Hand-over note, after the visit to the shipyard's panel shop.

They want a battery welding tractor: a small carriage that follows a flexible guide strip along the seam, carries a MIG/MAG machine torch and weaves it. Welders now run these seams by hand. The yard runs its own machines and pays for the repairs, so whatever wears or burns must come off with hand tools.

**Work**
- Level steel plate, 8 mm and up, to 60 °C under the machine; spatter, grinding dust, oil.
- Travel 100 to 900 mm/min, dragging hose and cable with 80 N.
- Straight seams of several metres and curves down to 1.5 m radius. Guide lengths under 900 mm.
- Wire within 1 mm of the set line.
- Weave 30 mm wide, 50 full cycles a minute. The torch must not drop when power is cut.
- Height and cross position adjustable by 40 mm each during the weld.
- Torch tilt 45° either way, for butts and fillets.

**Fits with**
- Straight torches with a 16 to 22 mm barrel; torch and hose put 3 kg on the holder.
- The welding set's two-wire trigger. Arc voltage, up to 100 V, must stay off the carriage.

**Limits**
- One person carries it: 12.5 kg with torch and one guide length. It must lift off the plate without prying.
- 380 mm long along the seam, to start between brackets.
- 24 V battery, 3 h a charge; reckon with a 22 W draw.

**Business**
- 300 a year. They would pay about 4,500 euros, so aim for a works cost of 1,600.
- Our shop and its suppliers cover castings, forgings, machining, sheet work, extrusion, rubber and plastic moulding, gears, coating and electronics.

---

**What the seam asks of a 10 kg machine**

The hard number is the 80 N of drag. A tractor of about 10 kg presses on the plate with 100 N, and rubber on steel with a friction of 0.6 gives 60 N. It would spin its wheels. So it needs extra hold-down, which must switch off, because one person lifts it.

The second load is the torch. If all 3 kg hang at its upper end, 133 mm from the swing axis at the highest setting, and the torch lies level, the moment is 3 × 9.81 × 0.133 = 3.9 N m. The weave drive must carry that and hold it without power.

**Where everything sits**

The torch hangs in front of the carriage and the guide strip lies behind. The hand slides stand at one end, the control box and battery at the other, and the handle between them.

Motorised height and cross slides would be convenient, but they add two gearmotors, their bridges and cables. The 1,600 euro aim rules them out. The operator turns two star knobs, 2 mm a turn.

The chassis is one milled block of 6061, 230 × 126 × 55.5 mm. A casting would still need machining on every side for bores and threads, and at 300 a year the pattern buys little. Pockets from below leave a 10 mm deck and two bearing walls, bored in line.

**Gripping the plate**

A neodymium rotor, 40 mm across, turns between two mild steel pole shoes that stop 3 mm above the plate. I estimate a pull of 210 N when on and 8 N when off. Total load is then 310 N and grip 310 × 0.6 = 186 N. A fixed magnet would do the same, but then has to be pried off.

The magnet sits at the back. There it is 170 mm from the torch line, and 92 mm behind the front wheels it keeps the carriage from tipping under the torch with 210 × 0.092 = 19 N m. A 75 mm lever needs about 24 N. It stops 10° past dead centre, so the rotor's own torque keeps it on.

**Driving four small wheels**

At 186 N the 50 mm wheels take 186 × 0.025 = 4.7 N m. The gearmotor gives 0.023 × 721 × 0.6 = 9.9 N m, and its bridge limits that to 6, below the gearhead's 8. The rated 5 N m exceeds what the tyres can pass on.

The motor with its shaft is 130 mm long, more than the base is wide, so it lies lengthwise and drives one axle through a mitre pair. The pinion has its own two 6801 bearings, so the gearhead carries torque alone.

One driven axle would have about half the grip, 93 N, which is too close to 80 N on oily plate. A chain therefore drives the second axle. At 6 N m it pulls 6 / 0.0143 = 420 N. Its 2.8 mm of slack goes to a brass eccentric that takes up 1.5 to 4.5 mm. Each C45 axle runs in two flanged 6000 bearings, the front one fixed and the rear one free to float by 1 mm.

**Weaving without a third slide**

A linear weave needs one more guide, moving all day in spatter. A pendulum needs only a shaft in two sealed bearings. Its price is arc length: at 10° the nozzle rises by 110 × (1 − cos 10°) = 1.7 mm.

An in-line gearmotor like the travel unit, 104 mm long, would make the machine 386 mm long. So the motor stands upright over a worm stage. The worm has one start and a lead angle of 4.8°, which should hold the torch when the power is cut. Output is 0.4 × 30 × 0.42 = 5 N m peak, 4.5 rated, against the 3.9 needed. Speed is 5,000 / 27 / 30 = 6.2 rpm, or 37°/s.

The worm wheel is a bought bronze one. The 42CrMo4 worm runs in its own 625 and 6801 bearings, with a chosen shim for end float.

**Slides and torch holder**

Each slide has two hardened 8 mm bars in PTFE-lined bushes and a 10 mm screw in a bronze nut. Both nuts sit in one cross-shaped block, which saves a joint between the slides. The housings are sawn from one extruded profile.

A slit hub clamps the swing shaft and sets the tilt. The jaws are 7075 with a 120° vee. A 4 mm phenolic plate and two phenolic bushes are to keep arc voltage off the carriage. The plate is milled, because a laser chars the laminate and makes its edge conduct.

**Following a bent strip**

The strip is soft LDPE, 20 × 15 × 780 mm. Bending it to 1.5 m takes 200 × 10,000 / 1,500 = 1,300 N mm, or 20 N on magnets 65 mm apart. I reckon each of its twelve magnets holds 60 N sideways. A dowel lines up the next length.

Two steel arms carry two rollers each, with 0.2 mm of play on either side of the strip. The roller pairs stand 270 mm apart. The arms are slotted, so they can be set for a curve.

**Box, battery and cables**

A moulded box would need a tool of perhaps 20,000 euros, or 67 euros a box in the first year. I fold and weld it from 1.2 mm steel instead. The pack is bought: 24 V, 3 Ah.

The travel motor's lead rises through a 20 mm hole in the deck. One plugged cable runs to the swing motor, with a bight behind the box as slack for the slides. Panel leads have two spare turns, 2 × 2π × 12 = 151 mm, so they plug in with the panel beside the box.

**Building and repairing it**

Magnet, motor, axles and bearings go in first, then sprockets, chain, tensioner and wheels. The lever, bottom cover, brass spatter shield and arms close the base. The oscillator is built on the bench. The slides go on next, then oscillator and torch holder, then box, panel, battery and handle. The strip and its followers come last.

Each wheel comes off with one M4 screw, the front ones after the shield. With the machine lifted, the shield slides off two loosened screws. Bearings, chain, mitre gears and knobs are bought parts.

**Check against the brief**

- Travel 100 to 900 mm/min: top speed met, 6.9 rpm × π × 50 = 1,090. The low end, 460 rpm at the motor, is to be tested.
- Drag of 80 N: 186 N by calculation on dry plate; to be tested on oily 8 mm plate, as the magnet's pull is an estimate. Below a friction of 80 / 310 = 0.26 it needs a stronger magnet.
- Weave 30 mm: met, 35 mm at the shortest torch setting. Fifty cycles a minute: to be tested; at that setting two strokes of 17.3° take 0.94 s of the 1.2 s available, and the reversals need the rest.
- Torch holds without power: expected from the worm's 4.8°; to be tested with vibration.
- Adjustment of 40 mm: met, 50 on each slide, except with the nozzle tilted inward (see tilt below). An upright torch must first be set 10 mm higher, or it meets the plate. With both slides run fully up and in, the widest weave with its centre shifted would bring the torch against the handle grip, so the handle comes off for welding.
- Wire within 1 mm: doubtful, to be tested. I expect 0.5 mm from the slides, 0.06 from the free ends of their bars, 0.13 from the seats of the swing shaft's bearings, 0.2 from the rollers, 0.07 × 110 / 15 = 0.51 from the worm's end float and, with an unmatched worm pair, 0.06 × 110 / 15 = 0.44 from its backlash, 1.84 if all add up. So the worm pair is matched at assembly to half that backlash, 0.03 mm: 0.5 + 0.06 + 0.13 + 0.2 + 0.51 + 0.22 = 1.62 with the torch upright. That is still over the limit, even if the torch's weight keeps the bearings on one side of their seats, which must be tested. A tilted torch can be set as long as 161 mm, where (0.07 + 0.03) × 161 / 15 = 1.07 brings the sum to 1.96, unless its weight keeps the worm wheel's teeth on one flank; that must be tested at 45°. So the swing shaft needs a spring that holds the teeth on one flank. It would leave 0.89, and isn't in the model yet.
- Curves of 1.5 m: to be tested. The four wheels do not steer, so they scrub and push on the strip. At worst that is 186 × 0.092 / 0.27 = 63 N a roller pair, above a magnet's 60, so the strip may need stronger ones.
- Guide lengths: met, 780 mm. The first length gives only 490 mm of run, each further one 780.
- Tilt of 45°: met with the nozzle pointing outward and the handle off. Pointing inward, the wire lands 105 mm behind a swing axis that reaches 69 + 25 + 19 = 113 mm out, 8 mm from the base. The 40 mm of cross adjustment is missed there, so the oscillator bracket must be longer. The hose leaves a tilted torch up and back over the deck, and with the head raised torch or hose would touch the grip of a fixed handle. So the handle lifts off two M6 studs for welding, and two clamping levers lock it on for carrying. The star knobs and the control box then stand nearest, 85 − 24 = 61 and 153 − 85 = 68 mm to either side of the torch.
- Barrels of 16 to 22 mm: met, a 22 opens the jaw 17.5° of 20.3°, and a 16 leaves it 1.6 mm to close. 3 kg (3.9 of 4.5 N m) and trigger (an isolated relay contact): met. Insulation: not shown, as dust can bridge the (8 − 5) / 2 = 1.5 mm between screw and bracket at the foot of each bush. The bushes must reach into the plate.
- Mass 12.5 kg: met. I budget 9.9 kg; adding up all pieces with strip and torch gives 11.3. The first machine must be weighed.
- Lifting off without prying: to be tested, with 8 N left when off. The strip's magnets stay on: lifting its end takes about 300 × 30 / 62.5 = 144 N, so it needs a pull tab, not drawn so far.
- Length 380 mm: met, 342 from knob to battery strap.
- Three hours: 72 Wh / 22 W = 3.3 h; to be tested.
- Plate at 60 °C, oil: met by the NBR tyres; to be tested for the strip, as LDPE softens when warm and swells in oil. Dust and spatter: motor and gears are covered, but the chain shares the front wheels' open well, and the slides have no seals and need wiping. That stays open: the model still lacks wipers and a chain guard.
- Repair with hand tools: met. Slide bars bonded at both ends would shut the nut block in, so they are bonded into the caps only. Cap and bars draw out together, and the block is swapped with its pressed bushes. Worn guide rollers are changed with their yoke, on three M5 screws. The price is up to 0.024 mm of play at the free ends, or 0.024 × (150 / 103 + 118 / 110) = 0.06 at the wire. Bearings pressed or bonded into their housings would need a puller, so they have sliding seats. Here the price is up to 0.03 mm of play in each. The swing shaft's bearings are 41 mm apart and the torch hangs 70 mm outside them, which makes 0.03 × (70 + 111) / 41 = 0.13 at the wire. Washers keep the front axle bearings and those of the swing shaft in place, and a set screw in the distance ring holds the pinion in mesh. Spares come with their bearings fitted: the pinion, the worm with its matched wheel, and the swing shaft with its flanged bearing only, as it still has to pass through the worm wheel.
- Works cost: not costed, so the aim of 1,600 is open until every piece is priced. Hand slides, the folded box and bought gears serve it.

The magnet suits level plate only. A power toggle is hard to hit in a hurry, so a latching emergency button with a 29 mm head stands near it on the panel. The two are in series, and either cuts both drives and the trigger. After any loss of power the controller keeps drives and trigger off until the direction toggle has been set to off, so resetting the button restarts nothing.

A stop at the end of the strip is missed: only the operator ends the run there. Each follower needs a switch that stops drives and trigger. It has still to be worked out how the switch feels the strip without tripping at the joint between two lengths, and how its lead reaches the box past the sliding arms. The model that follows doesn't have these switches, and they hold up its release.

design.py (build123d, millimetres) builds the pieces and their assembly, and ends with product, the parts list, where each made piece names the folder of its shop programs. Its other words: bodies: what moves as one, the first standing still; joins: how the copies of a body hold; joints: a tree, each at 0 in the pose drawn; stops: copies that meet at the end of a range; couples: gears, screws, belts and cables; cables: drawn only; order: each copy with the way it comes from, and how far; show: about six seconds of the product at work; in_place: wound, tied or threaded where it sits; yearly: how many are made in a year; spec: the ratings, loads, sizes and flows of such a product; drives: what moves each axis; tools: tool points with their payload; tolerances: datums, sizes and fits that matter, by piece. Part 1 of 4:

FILE: design.py
"""Battery welding tractor with a pendulum torch oscillator, on a flexible guide strip.

X is travel, Y runs from the spatter shield to the guide strip, Z is up from the work plate.
"""
from itertools import pairwise
from math import acos, asin, atan2, cos, degrees, dist, hypot, pi, radians, sin, sqrt, tan
from typing import NamedTuple

from build123d import *


PX, NX, PY, NY, PZ, NZ = (1, 0, 0), (-1, 0, 0), (0, 1, 0), (0, -1, 0), (0, 0, 1), (0, 0, -1)
ORIGIN, SIDES, CUT = (0, 0, 0), (-1, 1), Mode.SUBTRACT

# ---------------------------------------------------------------- standards and holes
PITCH = {3: 0.5, 4: 0.7, 5: 0.8, 6: 1, 8: 1.25}
CLEARANCE = {3: 3.4, 4: 4.5, 5: 5.5, 6: 6.6, 8: 9}
COUNTERBORE = {3: 6.5, 4: 8, 5: 9.5}
CAP_HEAD = {3: (5.5, 2.5), 4: (7, 3), 5: (8.5, 4), 6: (10, 5), 8: (13, 6)}  # ISO 4762: diameter, key
BUTTON_HEAD = {3: (5.7, 1.65, 2), 4: (7.6, 2.2, 2.5), 5: (9.5, 2.75, 3)}  # ISO 7380: diameter, height, key
PAN_HEAD = {3: (5.6, 2.4), 4: (8, 3.1), 5: (9.5, 3.7)}  # ISO 7045: diameter, height
KEY_DEPTH = {3: (1.8, 1.4), 4: (2.5, 1.8)}  # DIN 6885: in the shaft, in the hub
KEY_L = 10
WIDE_WASHER = (5.3, 15, 1.2)  # ISO 7093 M5: bore, outside, thickness
END_WASHER = (4.3, 14, 1.2)
WAVE_GAP = 0.6  # room for a DIN 137 wave washer
LEAD_IN, RUNNING, PRESS, RING_PRESS, PIN_PRESS = 0.5, 0.04, 0.045, 0.015, 0.01
RING_SLIP, JOURNAL_PRESS, RING_UNDER, BOND = 0.01, 0.005, 0.005, 0.03  # an H7 housing, a k5 shaft, a bearing's bore to ISO 492, and the gap for retaining compound
DRILL_POINT = 140


class Drilling(NamedTuple):
    """One hole from its mouth. Kinds: drill, flat (flat floor), ream, bore, tap, chamfer (the mouth alone)."""
    at: tuple
    along: tuple
    d: float
    depth: float
    kind: str = "drill"
    through: bool = False
    lead: float = 0
    pitch: float = 0


def drilled(d, points, along, depth, kind="drill", through=True, lead=0):
    return [Drilling(at, along, d, depth, kind, through, lead) for at in points]


def tapped(m, points, along, depth, through=False, pitch=None):
    return [Drilling(at, along, m, depth, "tap", through, 0, pitch or PITCH[m]) for at in points]


def recessed(d, points, along, depth, kind="flat", lead=0):
    return drilled(d, points, along, depth, kind, False, lead)


def counterbored(m, points, along, depth, head):
    return recessed(COUNTERBORE[m], points, along, head) + drilled(CLEARANCE[m], points, along, depth)


def polar(radius, angle, centre=(0, 0)):
    return centre[0] + radius * cos(radians(angle)), centre[1] + radius * sin(radians(angle))


def stepped(steps, start=0, lead=LEAD_IN):
    """Outline (radius, z) of a shaft from steps (diameter, end), with a lead-in at both ends."""
    points, z = [], start
    for d, end in steps:
        points += [(d / 2, z), (d / 2, end)]
        z = end
    first, last = points[0][0], points[-1][0]
    return [(first - lead, start), (first, start + lead), *points[1:-1], (last, z - lead), (last - lead, z)]


# ---------------------------------------------------------------- base and travel drive
BASE_L, BASE_W, BASE_BOTTOM, BASE_TOP = 230, 126, 6.5, 62
WALL, POCKET_R = 10, 8.5  # deck and end walls
DECK = BASE_TOP - WALL
MID_X, MID_Y = BASE_L / 2, BASE_W / 2
FRONT_WALL, MOTOR_BAY, REAR_WALL = 32.5, (44, 96), 105  # faces of the two bearing walls
WELL_L, MAGNET_BAY_L, MAGNET_WALL = 58, 82, 8
SUNK = 5.5  # depth of the screw heads in the deck

BEARING_BORE, BEARING_D, BEARING_W, BEARING_RING = 10, 26, 8, 15.1  # 6000
FLANGE_D, FLANGE_T = 28.5, 1.5  # F6000
SEAL_D, SEAL_T = 22.4, 0.8
SMALL_BORE, SMALL_D, SMALL_W, SMALL_RING = 5, 16, 5, 8.5  # 625
THIN_BORE, THIN_D, THIN_W, THIN_RING = 12, 21, 5, 14.9  # 6801
BEARING_SEAT, FLANGE_ROOM = BEARING_D + RING_SLIP, FLANGE_D + 0.5  # H7, so that the bearings slide out
CLIP_GROOVE = (9.6, 1.1)  # DIN 471, 10 mm

CHAIN_PITCH, CHAIN_BUSH, CHAIN_INSIDE, CHAIN_PLATE, CHAIN_HIGH = 6.35, 3.3, 3.2, 0.8, 5.8  # ISO 04C
SPROCKET_TEETH, SPAN_LINKS, SPROCKET_L, SPROCKET_HUB, SPROCKET_T, SPROCKET_AT = 14, 24, 14, 20, 2.8, 6
SPROCKET_R = CHAIN_PITCH / 2 / sin(pi / SPROCKET_TEETH)
CHAIN_SPAN, WHEELBASE = SPAN_LINKS * CHAIN_PITCH, 151
IDLER_X, DRIVE_X = MID_X - WHEELBASE / 2, MID_X + WHEELBASE / 2
AXLES = (DRIVE_X, IDLER_X)
WHEEL_D, WHEEL_W, RIM_D, WHEEL_RECESS = 50, 16, 40, (17, 4.5)
BOSS_D, BOSS_L = 14, 1  # bears on an inner ring only
AXLE_Z, SHOULDER_D = WHEEL_D / 2, 12
# The chain closes with 2.8 of slack. An eccentric presses its upper run down, and takes up 1.5 to 4.5
TENSIONER_D, TENSIONER_L, TENSIONER_THROW = 20, 14, 4
AXLE_TURNS = (0, degrees(asin((CHAIN_SPAN - WHEELBASE) / SPROCKET_R)))
CHAIN_TOPS = [polar(SPROCKET_R, 90 - turn, (x - MID_X, 0)) for x, turn in zip(AXLES, AXLE_TURNS)]
CHAIN_DIP = degrees(acos(dist(*CHAIN_TOPS) / CHAIN_SPAN))
CHAIN_LOW = polar(CHAIN_SPAN / 2, 180 + CHAIN_DIP, CHAIN_TOPS[0])
TENSIONER_AT = (round(MID_X + CHAIN_LOW[0] + TENSIONER_THROW, 1), FRONT_WALL, round(AXLE_Z + CHAIN_LOW[1] + (TENSIONER_D + CHAIN_HIGH) / 2 / cos(radians(CHAIN_DIP)), 1))
TENSIONER_PROFILE = stepped([(TENSIONER_D, TENSIONER_L)])
TENSIONER_HOLES = drilled(CLEARANCE[5], [(TENSIONER_THROW, 0, TENSIONER_L)], NZ, TENSIONER_L)
# Each axle's front bearing is fixed, its flange under a keeper; the rear one floats in its seat
AXLE_FLOAT, AXLE_KEEPER = 1, 19.5
AXLE_KEEPERS = [(x + s * AXLE_KEEPER, FRONT_WALL, AXLE_Z) for x, s in zip(AXLES, SIDES)]
FRONT_BEARING, REAR_BEARING = FRONT_WALL, REAR_WALL + AXLE_FLOAT + FLANGE_T
SPROCKET_Y = FRONT_BEARING - SPROCKET_L
WHEEL_FACES = ((SPROCKET_Y - BOSS_L - WHEEL_W, 1), (REAR_BEARING + BOSS_L + WHEEL_W, -1))  # outer face, way inward
AXLE_HALF = MID_Y - WHEEL_FACES[0][0] - WHEEL_RECESS[1] - 0.5
AXLE_PROFILE = stepped([(BEARING_BORE, FRONT_BEARING + BEARING_W - MID_Y), (SHOULDER_D - 0.02, REAR_BEARING - BEARING_W - MID_Y), (BEARING_BORE, AXLE_HALF)], -AXLE_HALF)
AXLE_KEYS = ((3, -50), (3, -37.5), (3, 50), (4, 21))  # width, place: wheel, sprocket, wheel, mitre gear
AXLE_HOLES = tapped(4, [(0, 0, AXLE_HALF)], NZ, 10) + tapped(4, [(0, 0, -AXLE_HALF)], PZ, 10)
WHEEL_PROFILE = stepped([(RIM_D, WHEEL_W), (BOSS_D, WHEEL_W + BOSS_L)], lead=0.3)
WHEEL_HOLES = (recessed(WHEEL_RECESS[0], [ORIGIN], PZ, WHEEL_RECESS[1])
               + drilled(BEARING_BORE, [(0, 0, WHEEL_W + BOSS_L)], NZ, WHEEL_W + BOSS_L, "ream", lead=0.3))
TYRE_INSET, TYRE_EDGE = 0.5, 1.5

MITRE_MODULE, MITRE_TEETH, MITRE_FACE, MITRE_BACK, MITRE_HUB, MITRE_SCREW = 1.5, 20, 6, 28, 24, 23
MITRE_HOLES = tapped(4, [(MITRE_HUB / 2, 0, -MITRE_SCREW)], NX, (MITRE_HUB - SHOULDER_D) / 2 - KEY_DEPTH[4][1], True)
BACKLASH, PRESSURE_ANGLE = 0.12, 20
# The pinion's stem runs in two 6801 bearings in the mount, so the gearhead's shaft carries torque alone
PINION_SEAT, PINION_STEM, PINION_SHOULDER = 18.5, 18, 14.5
DISTANCE_L = PINION_STEM - 2 * THIN_W
DISTANCE_PROFILE = stepped([(THIN_D - 0.1, DISTANCE_L)], lead=0.2)
DISTANCE_DIMPLE, PINION_SCREW_L = (3.2, 1), 6  # a set screw from below holds the ring, and with it the pinion, in the mount
DISTANCE_HOLES = (drilled(17, [(0, 0, DISTANCE_L)], NZ, DISTANCE_L)
                  + recessed(DISTANCE_DIMPLE[0], [((THIN_D - 0.1) / 2, 0, DISTANCE_L / 2)], NX, DISTANCE_DIMPLE[1]))
TRAVEL_MOTOR = ((36, 46), (35.6, 92), (32, 104))  # gearhead, motor, encoder: diameter, end
TRAVEL_SHAFT = (8, 26, 3)  # diameter, length, flat from the axis
MOTOR_PILOT, MOTOR_JOURNAL, MOTOR_CARRIER = (18, 2), 10, (16, -7)  # the planet carrier keeps the shaft in the gearhead
MOTOR_SCREWS = [polar(15, 45 + 90 * k) for k in range(4)]
MOTOR_HOLES = tapped(3, [(*at, 0) for at in MOTOR_SCREWS], NZ, 8.5)
MOUNT_T, MOUNT_W, MOUNT_BELOW, MOUNT_SCREW, MOUNT_DOWEL, MOUNT_SUNK = 20.5, 36, 17, (-5.5, 5.5), (4, 14.5), 3
MOUNT_FLANGE = (14, 8)  # brings the screws out from under the control box
MOUNT_X, MOUNT_TOP = DRIVE_X - PINION_SEAT - MOUNT_T, DECK - AXLE_Z
MOUNT_HOLES = (recessed(THIN_D + RING_SLIP, [(MOUNT_T, 0, 0)], NX, PINION_STEM, "bore", 0.3)
               + tapped(3, [(MOUNT_T - THIN_W - DISTANCE_L / 2, 0, -MOUNT_BELOW)], PZ, MOUNT_BELOW - THIN_D / 2 + 0.5, True)
               + drilled(MOTOR_PILOT[0], [(MOUNT_T - PINION_STEM, 0, 0)], NX, MOUNT_T - PINION_STEM, "bore") + drilled(MOTOR_PILOT[0], [ORIGIN], PX, 1, "chamfer", lead=0.3)
               + counterbored(3, [(MOUNT_T, *at) for at in MOTOR_SCREWS], NX, MOUNT_T, MOUNT_SUNK)
               + tapped(5, [(MOUNT_SCREW[0], s * MOUNT_SCREW[1], MOUNT_TOP) for s in SIDES], NZ, MOUNT_FLANGE[1], True)
               + recessed(4 + RUNNING / 2, [(MOUNT_DOWEL[0], s * MOUNT_DOWEL[1], MOUNT_TOP) for s in SIDES], NZ, 6, "ream", 0.3))

# Switchable magnet between the axles: about 210 N on and 8 N off. Its lever, behind the base, stands 10 degrees past
# dead centre when on, so that the rotor's own torque keeps the pin against its stop
MAGNET_Y, MAGNET_Z, ROTOR_D, ROTOR_L, AIR_GAP = 101.5, 28, 40, 28, 3
SHOE_L, SHOE_IN, SHOE_OUT, SHOE_SCREW, BRIDGE_SCREW_Z = 30, 8, 34, (26, 8), -16
BRIDGE_T, BRIDGE_SPAN = 3, (-21, 13)
FILLER_T, FILLER_AT, FILLER_PLAY = 3, 22.5, 0.1  # non-magnetic plates space the shoes and shut the rotor in
ROD_D, ROD_FLATS, ROD_TIP, PAST_CENTRE = 8, 6, 6, 10  # one flat runs on under the rotor, and clocks its poles to the lever
LEVER_T, LEVER_L, LEVER_ROOT, LEVER_END = 5, 75, 10, 6  # 1.8 N m of switching torque is 24 N at the knob
LEVER_THROW = 90 + PAST_CENTRE
STOP_R, STOP_GROOVE = 18, (4.6, 3.5)
LEVER_Y = BASE_W + WAVE_GAP
ROD_END = LEVER_Y + LEVER_T - 0.3 - MAGNET_Y
ROD_PROFILE = stepped([(ROD_TIP - RUNNING, -ROTOR_L / 2), (ROD_D - RUNNING, ROTOR_L / 2), (SHOULDER_D, BASE_W - MAGNET_WALL - MAGNET_Y), (ROD_D - RUNNING, ROD_END)],
                      -SHOE_L / 2 - BRIDGE_T)
ROD_HOLES = tapped(4, [(0, 0, ROD_END)], NZ, 10)
SHOE_HOLES = (tapped(5, [(SHOE_SCREW[0], s * SHOE_SCREW[1], DECK - MAGNET_Z) for s in SIDES], NZ, 9)
              + [hole for s in SIDES for hole in tapped(4, [(SHOE_SCREW[0], s * SHOE_L / 2, BRIDGE_SCREW_Z)], (0, -s, 0), 8.5)])
BRIDGE_HOLES = (drilled(ROD_TIP, [(0, 0, BRIDGE_T)], NZ, BRIDGE_T, "ream")
                + drilled(CLEARANCE[4], [(s * SHOE_SCREW[0], BRIDGE_SCREW_Z, BRIDGE_T) for s in SIDES], NZ, BRIDGE_T))
LEVER_HOLES = drilled(4 - PIN_PRESS, [(STOP_R, 0, LEVER_T)], NZ, LEVER_T, "ream") + tapped(5, [(LEVER_L, 0, LEVER_T)], NZ, LEVER_T, True)
EYE_AT = (BASE_L, (MOTOR_BAY[1] + REAR_WALL) / 2, AXLE_Z)  # lug for a fall arrester

SHIELD_T, SHIELD_BOTTOM, SHIELD_TOP, SHIELD_R = 1.5, 2, 64, 8
SHIELD_SCREWS, SHIELD_SCREW_Z, KEYHOLE_D, KEYHOLE_Z = (MID_X - 78, MID_X + 78), 57, 13, 45
SHIELD_WASHER = (5.3, 20, 1.5)
COVER_T, COVER_INSET, COVER_FRONT = 1, 2, 20
COVER_ROWS = ((FRONT_WALL + MOTOR_BAY[0]) / 2, (MOTOR_BAY[1] + REAR_WALL) / 2)
COVER_SCREWS = [*[(x, y) for x in (12, BASE_L - 12) for y in COVER_ROWS], (MID_X, COVER_ROWS[0]), (MID_X, BASE_W - MAGNET_WALL / 2)]
COVER_GAP = 0.3  # round the pole shoes
CABLE_WAY, TRAVEL_LEAD = (171, 84), 4  # the travel motor's lead rises here

# ---------------------------------------------------------------- guide arms, followers and strip
PLATE_T, SLOT_W = 5, 5.5
ARM_Z, ARM_H, ARM_L, LEG_W, LEG_TOP, LEG_R = 48, 23, 277, 21, 53, 8
ARM_SLOT, LEG_SLOT, LEG_AT = (10, 244), (-5, 44), ARM_L - LEG_W / 2
ARM_SCREWS, SPARE_Z = (12, 42), 28
ARMS = ((-PLATE_T, -11), (BASE_L, -57))  # left face and front end of each arm
FOLLOWER_Z, FOLLOWER_H, FOLLOWER_T, FOLLOWER_STEP = 46, 12, 8, 17
FOLLOWER_NOTCH = (0, LEG_W / 2 + 0.2)
FOLLOWER_OUTLINE = [(-23, 79, 2), (-23, -2.5), (-19, -6.5), (0, -6.5), FOLLOWER_NOTCH, (7, FOLLOWER_NOTCH[1]), (28, 44, 5), (28, 79, 2)]
FOLLOWER_UNDER = FOLLOWER_H / 2 - FOLLOWER_T
YOKE_T, YOKE_SCREWS = 8, ((-15, 67.5), (-15, 37.5), (22, 65))
FOLLOWER_HOLES = drilled(CLEARANCE[5], [(*at, FOLLOWER_H / 2) for at in YOKE_SCREWS], NZ, FOLLOWER_T) + tapped(5, [ORIGIN], NX, 11.5)
# The strip is a straight, soft extrusion. Bending it to a radius of 1,000 takes 2 N m, or 30 N on an end magnet that holds 60 sideways.
STRIP_AT, STRIP_L, STRIP_W, STRIP_H, STRIP_EDGE = (-100, 313), 780, 20, 15, 1
SOLE_SIZE, SOLES, SOLE_SCREW, SOLE_GROOVE, SOLE_SUNK = (60, 13.5, 5), 12, 15, (14.5, 2), 0.2  # channel magnets in a groove under the strip
SOLE_PLACES = [(k + 0.5) * STRIP_L / SOLES for k in range(SOLES)]
SOLE_SCREWS = [x + s * SOLE_SCREW for x in SOLE_PLACES for s in SIDES]
JOINER = (4, 20)  # a dowel in one end lines the next length up
STRIP_HOLES = (recessed(2.2, [(x, 0, SOLE_GROOVE[1]) for x in SOLE_SCREWS], PZ, 9, "drill")
               + recessed(JOINER[0], [(0, 0, STRIP_H / 2)], PX, JOINER[1] / 2 + 1, "drill") + recessed(JOINER[0] - 0.1, [(STRIP_L, 0, STRIP_H / 2)], NX, JOINER[1] / 2, "drill"))
# Each yoke has two rollers that face each other across the strip. The far yoke reaches out by as much as its arm stands back
ROLLER_D, ROLLER_BORE, ROLLER_L, ROLLER_PLAY, ROLLER_ROWS = 10, 8, 29, 0.2, (7, 42)
YOKE_ROLLERS = [[(x, STRIP_AT[1] - y - LEG_AT + s * ((STRIP_W + ROLLER_D) / 2 + ROLLER_PLAY)) for s in SIDES] for x, (_, y) in zip(ROLLER_ROWS, ARMS)]
YOKE_LOBES = [(-21, 73.5, 5.5), (-21, 61.5, 5.5), (-8, 61.5, 6), (-8, 43.5, 6), (-21, 43.5, 5.5), (-21, 31.5, 5.5), (17, 31.5, 8)]
NEAR_YOKE, FAR_YOKE = [*YOKE_LOBES, (28, 48, 8), (28, 79, 7), (0, 79, 10)], [*YOKE_LOBES, (50, 66, 8), (50, 126, 7), (34, 126, 7), (26, 96, 20), (8, 76, 12)]
SPIGOT_D, PIN_NOSE, PIN_HEAD, PIN_L = 6, 3, 9.6, ROLLER_L + ROLLER_PLAY  # the pin's coned head finds the strip from 3.5 aside
NEAR_YOKE_HOLES, FAR_YOKE_HOLES = (tapped(5, [(*at, YOKE_T) for at in YOKE_SCREWS], NZ, YOKE_T, True)
                                   + drilled(SPIGOT_D, [(*at, 0) for at in pair], PZ, YOKE_T, "ream", lead=0.3) for pair in YOKE_ROLLERS)
ROLLER_PIN_PROFILE = [(PIN_HEAD / 2 - PIN_NOSE + LEAD_IN, -PIN_L - PIN_NOSE),
                      *stepped([(PIN_HEAD, -PIN_L), (ROLLER_BORE - RUNNING, 0), (SPIGOT_D + 2 * RING_PRESS, YOKE_T - 0.3)], -PIN_L - 2 * LEAD_IN)[1:]]
ROLLER_PROFILE = stepped([(ROLLER_D, ROLLER_L)], lead=0.3)
ROLLER_HOLES = drilled(ROLLER_BORE, [(0, 0, ROLLER_L)], NZ, ROLLER_L, "ream")

# ---------------------------------------------------------------- slides: z along the lead screw, +x toward the open side
SLIDE_BACK, SLIDE_FACE, SLIDE_W, SLIDE_R = -17, 10, 63, 2
CHANNEL_FLOOR, CHANNEL_W, CHANNEL_R, SLIDE_GAP = -9, 41, 0.5, 0.5
HEIGHT_L, CROSS_L, STROKE, HEIGHT_DOWN, CROSS_OUT = 101, 108, 50, 25, 25
HEIGHT_AT = (-19, 96.5, BASE_TOP + PLATE_T)
CROSS_AT = (HEIGHT_AT[0] + 2 * (SLIDE_FACE + SLIDE_GAP), 51.5, 138)
SLIDE_SCREWS = [(x, s * 26) for x in (-11.5, 4.5) for s in SIDES]
BAR_D, BAR_AT, BAR_IN_CAP, BAR_IN_END = 8, 13.5, 6, 2
BAR_SEAT, BAR_SLIP, LINER_BORE, LINER_D, LINER_L = BAR_D + BOND, BAR_D + RING_SLIP, 8.02, 10, 12  # h6 shafting, bonded in the caps and sliding in the seats at its other end, in PTFE-lined bushes to ISO 3547
CAP_T, CAP_R, CAP_SUNK, END_T, END_R = 11, 3, 5, 3, 4
LEAD_D, LEAD_PITCH, LEAD_L, LEAD_RELIEF = 10, 2, 75, 5  # Tr10 x 2 with vee flanks
# The screw hangs by its collar on a flanged bush in the cap; a circlip and a wave spring under the cap take up its end play
COLLAR_D, COLLAR_Z, CAP_BUSH, CAP_FLANGE, CAP_ROOM, CLIP_ROOM = 15, 8, 13, (16, 1.5), 17, 2
LEAD_CLIP = CLIP_ROOM - WAVE_GAP - CLIP_GROOVE[1]
KNOB_D, KNOB_LOBE, KNOB_HUB, KNOB_NECK, KNOB_H, KNOB_BORE, KNOB_SCREW_Z, KNOB_PLUG = 44, 7, 20, 18, 30, 16, 6, (15, 2)
KNOB_Z, JOURNAL_D, JOURNAL_FLAT = CAP_T + 0.5, 8, 3
HEIGHT_KNOB_TURN, CROSS_KNOB_TURN, KNOB_LOBE_TURN = 208, -22, 25
KNOB_HOLES = tapped(4, [(KNOB_HUB / 2, 0, KNOB_SCREW_Z)], NX, KNOB_HUB / 2 - JOURNAL_FLAT, True)
NUT_D, NUT_L, NUT_SHOULDER = 14, 20, 3
LEAD_PROFILE = stepped([(LEAD_D, -LEAD_RELIEF), (7.2, -1), (LEAD_D, LEAD_CLIP), (CLIP_GROOVE[0], LEAD_CLIP + CLIP_GROOVE[1]), (LEAD_D, COLLAR_Z), (COLLAR_D, KNOB_Z),
                        (JOURNAL_D - RUNNING, KNOB_Z + KNOB_BORE - 1)], -LEAD_L, 1)
LEAD_THREAD = {"male": True, "d": LEAD_D, "pitch": LEAD_PITCH, "from": [0, 0, -LEAD_L], "to": [0, 0, -LEAD_RELIEF]}
NUT_PROFILE = stepped([(NUT_D + PRESS, NUT_L)])
NUT_HOLES = tapped(LEAD_D, [(0, 0, NUT_L)], NZ, NUT_L, True, LEAD_PITCH)
HEIGHT_BAR_PROFILE, CROSS_BAR_PROFILE = (stepped([(BAR_D, length + BAR_IN_CAP - 0.3)], -BAR_IN_END, 0.3) for length in (HEIGHT_L, CROSS_L))
BRACKET_SLOT_AT, BRACKET_SCREWS = 15, (8, 33)
HEIGHT_HOLES, CROSS_HOLES = (tapped(4, [(*at, 0) for at in SLIDE_SCREWS], PZ, 12.5) + tapped(4, [(*at, length) for at in SLIDE_SCREWS], NZ, 12.5) for length in (HEIGHT_L, CROSS_L))
HEIGHT_HOLES += drilled(3, [(-6.5, -SLIDE_W / 2, 81)], PY, (SLIDE_W - CHANNEL_W) / 2)  # oil hole
CROSS_HOLES += (drilled(3, [(5, SLIDE_W / 2, 20)], NY, (SLIDE_W - CHANNEL_W) / 2)
                + tapped(5, [(SLIDE_BACK, s * BRACKET_SLOT_AT, z) for z in BRACKET_SCREWS for s in SIDES], PX, CHANNEL_FLOOR - SLIDE_BACK, True))
BAR_ENDS = [(0, s * BAR_AT, 0) for s in SIDES]
CAP_HOLES = (counterbored(4, [(*at, CAP_T) for at in SLIDE_SCREWS], NZ, CAP_T, CAP_SUNK) + recessed(BAR_SEAT, BAR_ENDS, PZ, BAR_IN_CAP, "bore", 0.3)
             + recessed(CAP_ROOM, [ORIGIN], PZ, CLIP_ROOM) + drilled(CAP_BUSH, [(0, 0, CLIP_ROOM)], PZ, CAP_T - CLIP_ROOM, "ream")
             + recessed(CAP_ROOM, [(0, 0, CAP_T)], NZ, CAP_T - COLLAR_Z + CAP_FLANGE[1]))
END_HOLES = drilled(CLEARANCE[4], [(*at, 0) for at in SLIDE_SCREWS], NZ, END_T) + recessed(BAR_SLIP, BAR_ENDS, NZ, BAR_IN_END, "bore", 0.3)
FOOT_HALF = [(SLIDE_BACK, SLIDE_W / 2, SLIDE_R), (16, SLIDE_W / 2, 2), (21, 25.5, 3), (99, 25.5, 3)]
FOOT_SCREWS = [(x, s * 12) for x in (34, 89) for s in SIDES]
FOOT_HOLES = (drilled(CLEARANCE[4], [(*at, 0) for at in SLIDE_SCREWS], NZ, PLATE_T) + drilled(CLEARANCE[5], [(*at, 0) for at in FOOT_SCREWS], NZ, PLATE_T)
              + recessed(BAR_SLIP, BAR_ENDS, NZ, BAR_IN_END, "bore", 0.3))
# The two nut blocks are one cross-shaped piece, with its origin where the slides cross
BLOCK_T, BLOCK_HALF, BLOCK_AXIS = SLIDE_FACE - CHANNEL_FLOOR, CHANNEL_W / 2 - SLIDE_GAP, SLIDE_FACE + SLIDE_GAP
BLOCK_AT = (HEIGHT_AT[0] + BLOCK_AXIS, HEIGHT_AT[1], CROSS_AT[2])
BLOCK_LOW, BLOCK_FRONT = HEIGHT_AT[2] + HEIGHT_DOWN - BLOCK_AT[2], CROSS_AT[1] + STROKE - CROSS_OUT - BLOCK_AT[1]
BLOCK_WAYS = (((-BLOCK_AXIS, 0, BLOCK_LOW), [(-BLOCK_AXIS, s * BAR_AT, BLOCK_LOW) for s in SIDES], PZ, HEIGHT_L - STROKE),
              ((BLOCK_AXIS, BLOCK_FRONT, 0), [(BLOCK_AXIS, BLOCK_FRONT, s * BAR_AT) for s in SIDES], PY, CROSS_L - STROKE))
BLOCK_HOLES = [hole for mouth, bars, way, length in BLOCK_WAYS
               for hole in drilled(LINER_D, bars, way, length, "ream", lead=0.3) + drilled(LEAD_D + 0.5, [mouth], way, length)
               + recessed(NUT_D, [mouth], way, length - NUT_SHOULDER, "bore", 0.3)]

# ---------------------------------------------------------------- oscillator: origin on the swing axis, in the gearbox's open face
GEAR_W, GEAR_FRONT, GEAR_BACK, GEAR_BOTTOM, GEAR_TOP = 49, -24, 53, -23, 24
SWING_AT = (CROSS_AT[0] - SLIDE_BACK - GEAR_W, -69, 130)
LID_T, LID_SUNK, FACE_T, FACE_SPIGOT, GEAR_EDGE = 6, 3.5, 3, 1.5, 1
ROOM_HALF, ROOM_BACK, ROOM_R = 18, 19, 5.5  # the wheel's room
WORM_MODULE, WORM_D, WHEEL_TEETH, WHEEL_FACE, WHEEL_HUB, WHEEL_HUB_L = 1, 12, 30, 8, 24, 13  # axial module, so the centres are 21 apart
WORM_BACKLASH, WORM_LEAD = 0.06, pi * WORM_MODULE
WORM_GAP = WORM_LEAD / 2 - 2.5 * WORM_MODULE * tan(radians(PRESSURE_ANGLE)) + WORM_BACKLASH / 2  # width of the groove's floor
WORM_AT = (26.5, (WORM_D + WHEEL_TEETH * WORM_MODULE) / 2)
# The worm runs between a 625 and a 6801 of its own. The upper ring centres the lid on the gearbox, the lid centres the motor's spacer,
# and a shim, chosen from 0.1 to 1.0, leaves 0.02 to 0.07 of end float. The motor's shaft slides in a D-bore
WORM_HALF, WORM_FOOT, WORM_NECK, WORM_SEAT, WORM_TOP, WORM_SOCKET = 9, -20, 17, 22, 31.5, 9
WORM_SHIM = (18, THIN_D - 0.1, 0.5)
WORM_TIP = WORM_D + 2 * WORM_MODULE
SWING_MOTOR = ((37, 25), (34.5, 70), (31, 76))  # gearhead, motor, encoder: diameter, end
SWING_SHAFT = (6, 13, 2.5)
GEARHEAD_SCREW = (6, 1.5, 7)  # the head in the gearhead's side: diameter, depth, place
SPACER_D, SPACER_T, SPACER_DIMPLES = 39, 6, ((3, 185), (1.5, 240), (3, 265))  # diameter and bearing of each
MOTOR_Z = GEAR_TOP + LID_T + SPACER_T
HOOD_D, HOOD_FROM, HOOD_L, HOOD_R, HOOD_PIP, HOOD_CABLE_Z, HOOD_CABLE_TURN = 38.5, 25, 64, 3, (2, 0.4), 56, 53
# JST PH plugs on the encoder's board, for the motor's cable and the centre sensor: place across the cap, and width
HOOD_PLUGS, HOOD_PLUG_SPAN, HOOD_PLUG_T, HOOD_SOCKET = ((-4, 16), (10, 8)), (-3, 4), 4.5, (-4, 2, -13, 14.8)
BAND_Z, BAND_W, BAND_T = 10, 12, 0.7
WORM_PROFILE = stepped([(SMALL_BORE + JOURNAL_PRESS, WORM_FOOT + SMALL_W), (8, -WORM_HALF), (WORM_TIP, WORM_HALF), (9, WORM_NECK), (WORM_TIP, WORM_SEAT),
                        (THIN_BORE + JOURNAL_PRESS, WORM_TOP)], WORM_FOOT)
WORM_HOLES = recessed(2 * SWING_SHAFT[2], [(0, 0, WORM_TOP)], NZ, WORM_SOCKET + 1.5, "drill", 1)
WHEEL_TIP, WHEEL_THROAT = WORM_MODULE * (WHEEL_TEETH + 3), WORM_D / 2 - WORM_MODULE
SENSOR_X, SENSOR_D, SENSOR_L, FLAG_SIZE = 13.5, 6.5, 45, (4, 2)  # centre sensor and its magnet
FLAG_TURN = 16  # the edge of the magnet's field lies at the swing's centre, so the sensor is on to one side and off to the other
FLAG_AT, FLAG_WAY = polar(-WHEEL_HUB / 2, FLAG_TURN), (*polar(1, FLAG_TURN), 0)
WORM_WHEEL_HOLES = (tapped(4, [(WHEEL_HUB / 2, 0, SENSOR_X - WORM_AT[0])], NX, 6.5, True)
                    + recessed(FLAG_SIZE[0] + 0.1, [(*FLAG_AT, SENSOR_X - WORM_AT[0])], FLAG_WAY, FLAG_SIZE[1]))
HUB_X, HUB_W, HUB_R, HUB_LUG, HUB_SLIT, HUB_SCREW_Z, HUB_SCREWS = 54.5, 20, 19, (-9, -26), 1.5, -19, (12, -6)
SHAFT_PROFILE = stepped([(BEARING_BORE, BEARING_W), (SHOULDER_D - 0.02, GEAR_W - BEARING_W), (BEARING_BORE + JOURNAL_PRESS, GEAR_W),
                         (CLIP_GROOVE[0], GEAR_W + CLIP_GROOVE[1]), (BEARING_BORE, HUB_X + HUB_W)], 0.3)
SHAFT_KEY_AT = 17
SHAFT_HOLES = tapped(5, [(0, 0, SHAFT_PROFILE[0][1])], PZ, 8)
LID_SCREWS = [(x, y) for x in (7, 45) for y in (6.5, 39.5)]
FACE_SCREWS = [(5.5, 18), (GEAR_W - 5.5, 18)]
TIE_SCREWS = [(33, 18), (33, -13)]
KEEPER_SCREWS, KEEPER_WASHER = [polar(17.5, 135), polar(17.5, 315)], (3.2, 9, 0.8)  # hold the flanged bearing
RING_KEEPERS = [polar(16, 135), polar(16, 225)]  # hold the sealed bearing at the other end
SIDE_RECESSES, SIDE_BOSS, SIDE_DEPTH, SIDE_DIMPLE, GREASE_PLUG = ((2, 25, -30, 11, 6), (-13, 3, 16, 30, 2.5)), 34, 2.5, (12, 18), (-5, -17.5)
GEARBOX_HOLES = (drilled(BEARING_SEAT, [(GEAR_W - FLANGE_T, 0, 0)], NX, GEAR_W - FLANGE_T, "bore", lead=0.3) + recessed(FLANGE_ROOM, [(GEAR_W, 0, 0)], NX, FLANGE_T)
                 + drilled(BEARING_SEAT, [ORIGIN], PX, 1, "chamfer", lead=LEAD_IN)
                 + recessed(THIN_D + RING_SLIP, [(*WORM_AT, GEAR_TOP)], NZ, GEAR_TOP - WORM_SEAT + 0.5, "bore", 0.3)
                 + recessed(SMALL_D + RING_SLIP, [(*WORM_AT, GEAR_TOP)], NZ, GEAR_TOP - WORM_FOOT, "bore") + recessed(12, [(*WORM_AT, GEAR_TOP)], NZ, GEAR_TOP - WORM_FOOT + 1)
                 + tapped(4, [(*at, GEAR_TOP) for at in LID_SCREWS], NZ, 7.5) + tapped(3, [(x, GEAR_FRONT, z) for x, z in FACE_SCREWS], PY, 6)
                 + drilled(CLEARANCE[5], [(0, *at) for at in TIE_SCREWS], PX, GEAR_W) + tapped(3, [(GEAR_W, *at) for at in KEEPER_SCREWS], NX, BEARING_W + 0.5, True)
                 + tapped(3, [(0, *at) for at in RING_KEEPERS], PX, BEARING_W + 0.5, True)
                 + drilled(SENSOR_D + 0.1, [(SENSOR_X, GEAR_BACK, 0)], NY, GEAR_BACK - ROOM_BACK)
                 + recessed(4, [(0, *SIDE_DIMPLE)], PX, SIDE_DEPTH) + tapped(4, [(0, *GREASE_PLUG)], PX, 5) + recessed(3, [(0, *GREASE_PLUG)], PX, 15, "drill"))
LID_HOLES = (drilled(CLEARANCE[4], [(*at, LID_T) for at in LID_SCREWS], NZ, LID_T) + drilled(THIN_D + RING_SLIP, [(*WORM_AT, 0)], PZ, LID_T, "bore", lead=0.3)
             + counterbored(3, [(WORM_AT[0] + x, WORM_AT[1] + y, 0) for x, y in MOTOR_SCREWS], PZ, LID_T, LID_SUNK))
FACE_HOLES = drilled(CLEARANCE[3], [(x, -FACE_T, z) for x, z in FACE_SCREWS], PY, FACE_T, lead=1.66)  # ISO 10642 M3
SPACER_SPIGOT = GEAR_TOP + LID_T - WORM_SEAT - THIN_W - WORM_SHIM[2]
SPACER_PROFILE = stepped([(THIN_D - BOND, 0), (SPACER_D, SPACER_T)], -SPACER_SPIGOT, 0.3)
SPACER_HOLES = (drilled(MOTOR_PILOT[0], [(0, 0, -SPACER_SPIGOT)], PZ, SPACER_SPIGOT + SPACER_T, "bore", lead=0.2)
                + drilled(CLEARANCE[3], [(*at, SPACER_T) for at in MOTOR_SCREWS], NZ, SPACER_T)
                + [Drilling((*polar(SPACER_D / 2, turn), SPACER_T / 2), (*polar(-1, turn), 0), d, 1.5, "flat") for d, turn in SPACER_DIMPLES])
BRACKET_SPAN, BRACKET_SLOT, CLIP_SCREW = (24, 180, -20, 32), (100, 172), (107, 2)
BRACKET_HOLES = (tapped(5, [(*at, PLATE_T) for at in TIE_SCREWS], NZ, PLATE_T, True)
                 + drilled(CLEARANCE[6], [(*CLIP_SCREW, PLATE_T)], NZ, PLATE_T))
BRACKET_SLOTS = ((BRACKET_SLOT[0], 1), (CLIP_SCREW[0] + 14, -1))  # start and side; the lower one stops short of the cable clip
CABLE_D, LEAD_WIRE, CLIP_T, CLIP_W, CLIP_RISE = 6, 2.5, 1, 12, 11

# ---------------------------------------------------------------- torch holder: origin where the torch crosses the swing axis
TORCH_AT = (85, SWING_AT[1], SWING_AT[2])
HUB_ROW = 11  # the hub's three screws from its inner face
HUB_MID = SWING_AT[0] + HUB_X + HUB_ROW - TORCH_AT[0]
HUB_HOLES = (drilled(BEARING_BORE, [ORIGIN], PX, HUB_W, "ream", lead=LEAD_IN) + tapped(5, [(HUB_ROW, HUB_R, z) for z in HUB_SCREWS], NY, 11.5)
             + recessed(14, [(HUB_ROW, -HUB_R, HUB_SCREW_Z)], PY, HUB_R + HUB_LUG[0]) + drilled(CLEARANCE[8], [(HUB_ROW, HUB_LUG[0], HUB_SCREW_Z)], PY, -HUB_LUG[0], "flat", False)
             + tapped(8, [(HUB_ROW, HUB_R, HUB_SCREW_Z)], NY, HUB_R, True))
HOLDER_LEG, HOLDER_TOP, HOLDER_SLOT, HOLDER_END, HOLDER_R = 20, 71, (-16, 63), (-2, 2), 30
JAW_BACK, JAW_LEFT, JAW_RIGHT, JAW_H, KNUCKLE_H, KNUCKLE_R = 15, -19, 26, 33, 11, 5
INSULATOR_T, INSULATOR_SPAN = HUB_R - JAW_BACK, (-29, 26, -19, 20)
JAW_SCREWS, BUSH_D, BUSH_HEAD = ((-13, -10), (13, 10)), 8, (12, 3)
INSULATOR_HOLES = drilled(CLEARANCE[5], [(*at, INSULATOR_T) for at in JAW_SCREWS], NZ, INSULATOR_T)
BARREL_D, VEE_ANGLE, VEE_R = 18, 120, 3.5
VEE_DEPTH, VEE_SLOPE = BARREL_D / 2 / sin(radians(VEE_ANGLE / 2)), tan(radians(VEE_ANGLE / 2))
HINGE_AT, HINGE_D, HINGE_L, STUD_X, STUD_L = (JAW_LEFT + KNUCKLE_R, -8), 4, 32, 20, 70
FIXED_FACE, FIXED_CHEEK, LOOSE_BACK, LOOSE_FRONT, LOOSE_TAIL, FORK_END, STUD_SLOT = 4, -1, -3, -15.5, -11, -5.5, 13
PAD_SLOPE, PAD_SPAN, PAD_R, LOOSE_MOUTH = 10, (-7.2, 4.5), 8, (-13.4, 12.8)  # one face of the hinged jaw presses barrels of 16 to 22 into the vee
PAD_ENDS = [(x, x * tan(radians(PAD_SLOPE)) - BARREL_D / 2 / cos(radians(PAD_SLOPE))) for x in PAD_SPAN]
STUD_ROOT = JAW_BACK - 1
STUD_PROUD = STUD_L - STUD_ROOT + LOOSE_TAIL
FIXED_JAW_HOLES = (tapped(5, [(JAW_SCREWS[0][0], JAW_BACK, JAW_SCREWS[0][1])], NY, JAW_BACK - FIXED_CHEEK, True)
                   + tapped(5, [(JAW_SCREWS[1][0], JAW_BACK, JAW_SCREWS[1][1])], NY, JAW_BACK - FIXED_FACE, True)
                   + tapped(8, [(STUD_X, JAW_BACK, 0)], NY, JAW_BACK - FIXED_FACE, True)
                   + drilled(HINGE_D + 0.1, [(*HINGE_AT, KNUCKLE_H / 2)], NZ, KNUCKLE_H, "ream"))
LOOSE_JAW_HOLES = drilled(HINGE_D - PIN_PRESS, [(*HINGE_AT, JAW_H / 2)], NZ, JAW_H, "ream", lead=0.3)
BUSH_PROFILE = stepped([(BUSH_D - 0.2, 0), (BUSH_HEAD[0], BUSH_HEAD[1])], 0.3 - PLATE_T, 0.3)
BUSH_HOLES = drilled(5.2, [(0, 0, BUSH_PROFILE[0][1])], PZ, BUSH_HEAD[1] - BUSH_PROFILE[0][1])
HANDWHEEL_D, HANDWHEEL_BOSS, HANDWHEEL_L, HANDWHEEL_TURNS = 42, (14, 8), 20, 12
HANDWHEEL_PROFILE = stepped([HANDWHEEL_BOSS, (HANDWHEEL_D, HANDWHEEL_L)], lead=0.8)
HANDWHEEL_HOLES = tapped(8, [ORIGIN], PZ, HANDWHEEL_L, True)
NOZZLE_GRIP = (10.8, -83, -70)  # the knurled band: radius and ends
NOZZLE_PROFILE = [(8, -110), (10.5, -89), (10.5, NOZZLE_GRIP[1]), *[(NOZZLE_GRIP[0], z) for z in NOZZLE_GRIP[1:]], (8.9, -68), (8.9, -67), (9.3, -67), (9.3, -45)]
TORCH_BORE, TORCH_CORE = 8, 11
TORCH_PROFILE = [(6.5, -75), (6.5, -45), (9.5, -45), (9.5, -32), (TORCH_CORE / 2, -32), (TORCH_CORE / 2, 78), (6.2, 78), (6.2, 94), (5.6, 95), (5.6, 103), (4.6, 103), (4.6, 105), (5.6, 105), (5.6, 107), (5, 108), (5, 123)]
SLEEVE_PROFILE = [(9.5, -32), (9.5, -18), (BARREL_D / 2, -17.5), (BARREL_D / 2, 15), (6.7, 17), (6.4, 78)]
TIP_PROFILE, TORCH_RING_Z, TORCH_PORT = [(2, -108), (3, -103), (3, -83), (TORCH_BORE / 2, -83), (TORCH_BORE / 2, -66)], 104, (6, -38.5, 210)
WIRE_D, GAS_BORE, GAS_HOLE, GAS_Z = 1.2, 6, 3, -79  # wire passage and gas diffuser

# ---------------------------------------------------------------- control box: origin at its lower front left corner
BOX_AT, BOX_W, BOX_L, BOX_H = (153, 6, BASE_TOP), 101, 158, 137
SHEET_T, SHEET_R, BOX_LIP, PANEL_T = 1.2, 1.2, 13, 2
BOX_PATH = [(BOX_LIP, BOX_H), (0, BOX_H), (0, 0), (BOX_L, 0), (BOX_L, BOX_H), (BOX_L - BOX_LIP, BOX_H)]  # outer skin in y, z
PANEL_SCREWS = [(x, y) for x in (7, BOX_W - 7) for y in (8, BOX_L - 8)]
BOX_SCREWS = [(x, y) for x in (14, 60) for y in (22, 108)]
DIALS = [(65, 25), (65, 58), (65, 83), (65, 111), (65, 139), (22, 139)]  # travel speed, swing speed, width, centre, two dwell times
TOGGLES = [(31, 25), (31, 46), (31, 67)]  # direction, weld or test, power
WINDOWS = [(85, 22), (88, 72), (18, 103)]  # travel speed, swing speed, dwell
WINDOW, DISPLAY_BODY, DISPLAY_DEEP, PLUG_L = (14, 20), (-10, 10, -8, 14), 10, 20
DIAL_D, DIAL_H, DIAL_LIFT, POT_BUSH, POT_BODY = 16.5, 16, 1, 7, (11, 9)
POT_BUSH_L, POT_JOURNAL, POT_SHAFT, DIAL_TURN = 6.5, 4, (6, 15), 150
TOGGLE_BUSH, TOGGLE_BODY, PANEL_NUT_T = 10, (20, 13, 16), 2
TOGGLE_BALL, TOGGLE_PIVOT, TOGGLE_TOP, TOGGLE_THROW = 6, 7.5, 20, 12
EMERGENCY_AT, EMERGENCY_DEEP, EMERGENCY_RING = (42, 97), 24, (16.2, 32, 1)  # the yellow ring: bore, outside, thickness
CLINCH_HOLE = {3: 4.2, 4: 5.4}
GROMMET_AT, GROMMET_HOLE = (CABLE_WAY[0] - BOX_AT[0], CABLE_WAY[1] - BOX_AT[1]), 20  # passes the travel motor's plug; the slit grommet follows it
OUTLET_AT, TRIGGER_AT, INLET_AT, OUTLET_PLUG_L = (62, 78), (25, 68), (88, 98), 36  # x, z in the rear wall
OUTLET_PINS, TRIGGER_PINS = [(0, 0), *[polar(3.5, 60 * k) for k in range(6)]], [(s * 3.5, 0) for s in SIDES]
BOARD_AT, BOARD_W, BOARD_L, BOARD_T, BOARD_HOLE = (25, 21, 10), 72, 116, 1.6, 3.2
BOARD_SCREWS = [(x, y) for x in (4.5, BOARD_W - 4.5) for y in (4.5, BOARD_L - 4.5)]
BOARD_PLUGS = {"inlet": (57, 108), "power": (45, 108), "trigger": (17, 109), "swing": (34, 84), "travel": (33, 56.5), "direction": (6, 20), "weld": (6, 36), "display": (52, 6),
               **{f"dial {k + 1}": (66, 18 + 13 * k) for k in range(len(DIALS))}}
COIL_R, COIL_TURNS = 12, 2  # spare length in the panel's leads: they are plugged in while the panel is beside the box
BOX_HOLES = (drilled(CLINCH_HOLE[3], [(*at, BOX_H) for at in PANEL_SCREWS], NZ, SHEET_T) + drilled(CLEARANCE[4], [(*at, 0) for at in BOX_SCREWS], PZ, SHEET_T)
             + drilled(CLINCH_HOLE[3], [(BOARD_AT[0] + x, BOARD_AT[1] + y, 0) for x, y in BOARD_SCREWS], PZ, SHEET_T) + drilled(GROMMET_HOLE, [(*GROMMET_AT, 0)], PZ, SHEET_T)
             + [Drilling((x, BOX_L, z), NY, d, SHEET_T, through=True) for d, (x, z) in ((16.2, OUTLET_AT), (16.2, TRIGGER_AT), (8.2, INLET_AT))])
PANEL_HOLES = [Drilling((*at, PANEL_T), NZ, d, PANEL_T, through=True) for d, places in ((CLEARANCE[3], PANEL_SCREWS), (POT_BUSH + 0.2, DIALS), (TOGGLE_BUSH + 0.2, TOGGLES), (EMERGENCY_RING[0], [EMERGENCY_AT])) for at in places]
PACK_AT, PACK_W, PACK_L, PACK_H, PACK_R = (BOX_W, -12, 34), 44, 142, 74, 4
PACK_SUNK, PACK_SOCKET_D, PACK_RIM = 4, 8, (2.5, 0.5)
PACK_GAUGE, PACK_SOCKETS, PACK_USB, PACK_ROCKER = (12.5, 34, 58, 65), ((15, 49), (13.5, 34)), (29.5, 35.5, 33.5, 46.5), (10, 38, 5, 24)  # on its face, x and z
STRAP_Y, STRAP_W, STRAP_EAR, PAD_T, PAD_FREE = 68, 56, 16, 2, 3  # battery strap with its foam pad
STRAP_OUT = PACK_W + PAD_T
STRAP_PATH = [(0, PACK_H + STRAP_EAR), (0, PACK_H + 0.3), (STRAP_OUT, PACK_H + 0.3), (STRAP_OUT, 0), (0, 0), (0, -STRAP_EAR)]  # inner skin in x, z
STRAP_SCREWS = [(y, z) for y in (10, STRAP_W - 10) for z in (-10, PACK_H + 10)]
STRAP_HOLES = drilled(CLEARANCE[4] + 0.5, [(0, *at) for at in STRAP_SCREWS], PX, SHEET_T)
BOX_SIDE_HOLES = drilled(CLINCH_HOLE[4], [(STRAP_Y + y, PACK_AT[2] + z, SHEET_T) for y, z in STRAP_SCREWS], NZ, SHEET_T)

# ---------------------------------------------------------------- handle
HANDLE_T, HANDLE_W, HANDLE_RISE, HANDLE_R, HANDLE_BEND, HANDLE_REACH = 6, 24, 17, 175, 44, 81
HANDLE_AT = (140, 113, BASE_TOP + HANDLE_T)
HANDLE_KNEE = polar(HANDLE_R, HANDLE_BEND, (-HANDLE_R, HANDLE_RISE))
HANDLE_TOP = polar(HANDLE_REACH, 90 + HANDLE_BEND, HANDLE_KNEE)
HANDLE_HOLES = (drilled(8.5, [(*HANDLE_TOP, HANDLE_T)], NZ, HANDLE_T)
                + drilled(5, [(*polar(27, 90 + HANDLE_BEND, HANDLE_KNEE), HANDLE_T)], NZ, HANDLE_T))
HANDLE_FOOT, HANDLE_SCREWS = (-24, 12, -39, 13), ((-15, -30), (-15, -3))
HANDLE_FOOT_HOLES = drilled(CLEARANCE[6], [(*at, 0) for at in HANDLE_SCREWS], NZ, HANDLE_T)
HANDLE_STUD_L, HANDLE_STUD_UP = 25, 10  # the handle lifts off two studs, which stay in the deck and close its holes
GRIP_L, GRIP_END_D, GRIP_D, GRIP_CAP, GRIP_SPIGOT, GRIP_SUNK = 85, 21, 24, (19, 3), (16, 6), 2
GRIP_HOLES = drilled(8.5, [(0, 0, GRIP_L)], NZ, GRIP_L) + recessed(GRIP_SPIGOT[0], [(0, 0, GRIP_L)], NZ, GRIP_SPIGOT[1] + 0.5)
GRIP_CAP_PROFILE = stepped([(GRIP_SPIGOT[0] - 0.2, 0), GRIP_CAP], -GRIP_SPIGOT[1], 1)
GRIP_CAP_HOLES = drilled(8.5, [(0, 0, -GRIP_SPIGOT[1])], PZ, GRIP_SPIGOT[1] + GRIP_CAP[1]) + recessed(13.5, [(0, 0, GRIP_CAP[1])], NZ, GRIP_SUNK)

# ---------------------------------------------------------------- what the base carries
BASE_FOOT_SCREWS = [(HEIGHT_AT[0] + x, HEIGHT_AT[1] + y, BASE_TOP) for x, y in FOOT_SCREWS]
BASE_SUNK_SCREWS = ([(MID_X + a * SHOE_SCREW[0], MAGNET_Y + b * SHOE_SCREW[1], BASE_TOP) for a in SIDES for b in SIDES]
                    + [(MOUNT_X + MOUNT_SCREW[0], MID_Y + s * MOUNT_SCREW[1], BASE_TOP) for s in SIDES])
BASE_DOWELS = [(MOUNT_X + MOUNT_DOWEL[0], MID_Y + s * MOUNT_DOWEL[1], BASE_TOP) for s in SIDES]

BASE_HOLES = (drilled(BEARING_SEAT, [(x, REAR_WALL, AXLE_Z) for x in AXLES], NY, REAR_WALL - FRONT_WALL - FLANGE_T, "bore", lead=0.3)
              + recessed(FLANGE_ROOM, [(x, FRONT_WALL, AXLE_Z) for x in AXLES], PY, FLANGE_T)
              + tapped(5, [*AXLE_KEEPERS, TENSIONER_AT], PY, MOTOR_BAY[0] - FRONT_WALL, True)
              + [hole for x, way in ((0, PX), (BASE_L, NX)) for z in (ARM_Z, SPARE_Z)
                 for hole in tapped(5, [(x, ARM_SCREWS[0], z)], way, WALL, True) + tapped(5, [(x, ARM_SCREWS[1], z)], way, 11.5)]
              + tapped(5, [(x, 0, SHIELD_SCREW_Z) for x in SHIELD_SCREWS], PY, 10.5) + tapped(3, [(*at, BASE_BOTTOM) for at in COVER_SCREWS], PZ, 6.5)
              + tapped(5, BASE_FOOT_SCREWS[:3], NZ, WALL, True) + tapped(5, BASE_FOOT_SCREWS[3:], NZ, WALL + 0.5)
              + counterbored(5, BASE_SUNK_SCREWS, NZ, WALL, SUNK) + drilled(4 - PIN_PRESS, BASE_DOWELS, NZ, WALL, "ream", lead=0.3)
              + tapped(4, [(BOX_AT[0] + x, BOX_AT[1] + y, BASE_TOP) for x, y in BOX_SCREWS], NZ, WALL, True)
              + tapped(6, [(HANDLE_AT[0] + x, HANDLE_AT[1] + y, BASE_TOP) for x, y in HANDLE_SCREWS], NZ, WALL, True)
              + drilled(GROMMET_HOLE, [(*CABLE_WAY, BASE_TOP)], NZ, WALL) + recessed(GROMMET_HOLE + 5, [(*CABLE_WAY, BASE_TOP)], NZ, 2.5) + tapped(6, [EYE_AT], NX, 13)
              + drilled(ROD_D, [(MID_X, BASE_W, MAGNET_Z)], NY, MAGNET_WALL, "ream", lead=0.3))


# ================================================================ features
def on(at, way=PZ, x_dir=None):
    """The place at a point with z along way."""
    return Location(Plane(origin=at, x_dir=x_dir or (PY if way[0] else PX), z_dir=way))


def block(x0, x1, y0, y1, z0, z1, mode=Mode.ADD):
    with Locations((x0, y0, z0)):
        Box(x1 - x0, y1 - y0, z1 - z0, align=Align.MIN, mode=mode)


def disc(d, z0, z1, mode=Mode.ADD, place=Location()):
    with Locations(place * Pos(0, 0, (z0 + z1) / 2)):
        Cylinder(d / 2, abs(z1 - z0), mode=mode)


def rect(x0, x1, y0, y1, r=0, mode=Mode.ADD):
    with Locations(((x0 + x1) / 2, (y0 + y1) / 2)):
        if r:
            RectangleRounded(x1 - x0, y1 - y0, r, mode=mode)
        else:
            Rectangle(x1 - x0, y1 - y0, mode=mode)


def circle(d, at, mode=Mode.ADD):
    with Locations(at):
        Circle(d / 2, mode=mode)


def slot(a, b, width, mode=CUT):
    SlotCenterPoint(((a[0] + b[0]) / 2, (a[1] + b[1]) / 2), b, width, mode=mode)


def outline(corners, mode=Mode.ADD):
    """A polygon of corners (x, y) or (x, y, radius)."""
    ordered = corners if sum(a[0] * b[1] - b[0] * a[1] for a, b in pairwise([*corners, corners[0]])) > 0 else corners[::-1]
    face = Face(Wire.make_polygon([corner[:2] for corner in ordered]))
    for x, y, r in (corner for corner in corners if len(corner) == 3):
        face = face.fillet_2d(r, [face.vertices().sort_by_distance((x, y, 0))[0]])
    add(face, mode=mode)


def turned(profile, bore=0, mode=Mode.ADD):
    """Revolves an outline (radius, z) about z."""
    with BuildSketch(Plane.XZ) as half:
        outline([(bore / 2, profile[0][1]), *profile, (bore / 2, profile[-1][1])])
    revolve(half.sketch, Axis.Z, mode=mode)


def hexagon(flats, z0, z1, mode=Mode.ADD, place=Location()):
    with BuildSketch(Plane(place).offset(z0)) as section:
        RegularPolygon(flats / 2, 6, major_radius=False)
    extrude(section.sketch, z1 - z0, mode=mode)


def hole_outline(hole):
    """Half section (radius, depth) of a hole, with its lead-in, the run-out under a thread or reamed seat, and the drill's point."""
    r, depth = hole.d / 2, hole.depth
    points = [(r + hole.lead, 0), (r, hole.lead)] if hole.lead else [(r, 0)]
    points.append((r, depth))
    if hole.through or hole.kind in ("flat", "bore"):
        return [*points, (0, depth)]
    if hole.kind in ("tap", "ream"):
        r -= hole.pitch / 2 or 0.1
        points += [(r, depth), (r, depth := depth + (2.5 * hole.pitch or 1))]
    return [*points, (0, depth + r / tan(radians(DRILL_POINT / 2)))]


def cut_holes(holes):
    cutters = []
    for hole in holes:
        half = Face(Wire.make_polygon([ORIGIN, *[(r, 0, depth) for r, depth in hole_outline(hole)]]))
        cutters.append(on(hole.at, hole.along) * Solid.revolve(half, 360, Axis.Z))
    if cutters:
        add(cutters, mode=CUT)


def key_seat(d, width, z):
    """Seat of a round-ended key on the +x side of a shaft along z."""
    with BuildSketch(Plane.YZ.offset(d / 2 - KEY_DEPTH[width][0])) as seat:
        with Locations((0, z)):
            SlotOverall(KEY_L, width, rotation=90)
    extrude(seat.sketch, width, mode=CUT)


def keyway(d, width, z0, z1):
    block(0, d / 2 + KEY_DEPTH[width][1], -width / 2, width / 2, z0, z1, CUT)


def d_bore(d, flat, z0, z1):
    """A bore along z with a flat on its +x side."""
    with BuildSketch(Plane.XY.offset(z0)) as section:
        Circle(d / 2)
        rect(flat, d, -d, d, mode=CUT)
    extrude(section.sketch, z1 - z0, mode=CUT)


def folded(path):
    """Section of a sheet with square bends; the metal lies to the left of the path."""
    ways = [(Vector(b) - Vector(a)).normalized() for a, b in pairwise(path)]
    lefts = [Vector(-way.Y, way.X) * SHEET_T for way in ways]
    near, far = [path[0]], [tuple(Vector(path[0]) + lefts[0])[:2]]
    for k, corner in enumerate(path[1:-1]):
        turns_left = ways[k].cross(ways[k + 1]).Z > 0
        near.append((*corner, SHEET_R + SHEET_T * turns_left))
        far.append((*tuple(Vector(corner) + lefts[k] + lefts[k + 1])[:2], SHEET_R + SHEET_T * (not turns_left)))
    outline([*near, path[-1], tuple(Vector(path[-1]) + lefts[-1])[:2], *far[::-1]])


def tooth(module, teeth, floor, roof):
    """An involute tooth along +x, between two radii."""
    pitch_r, angle = module * teeth / 2, radians(PRESSURE_ANGLE)
    base_r = pitch_r * cos(angle)

    def flank(r, side):
        roll = acos(min(base_r / r, 1))
        half = (pi * module / 2 - BACKLASH) / 2 / pitch_r + tan(angle) - angle - tan(roll) + roll
        return Vector(r * cos(half), side * r * sin(half))

    radii = [base_r + (roof - base_r) * k / 4 for k in range(5)]
    edges = [Edge.make_line(flank(r, -1), flank(r, 1)) for r in (floor, roof)]
    for side in SIDES:
        edges += [Edge.make_line(flank(floor, side), flank(base_r, side)), Edge.make_spline([flank(r, side) for r in radii])]
    return Wire(edges)
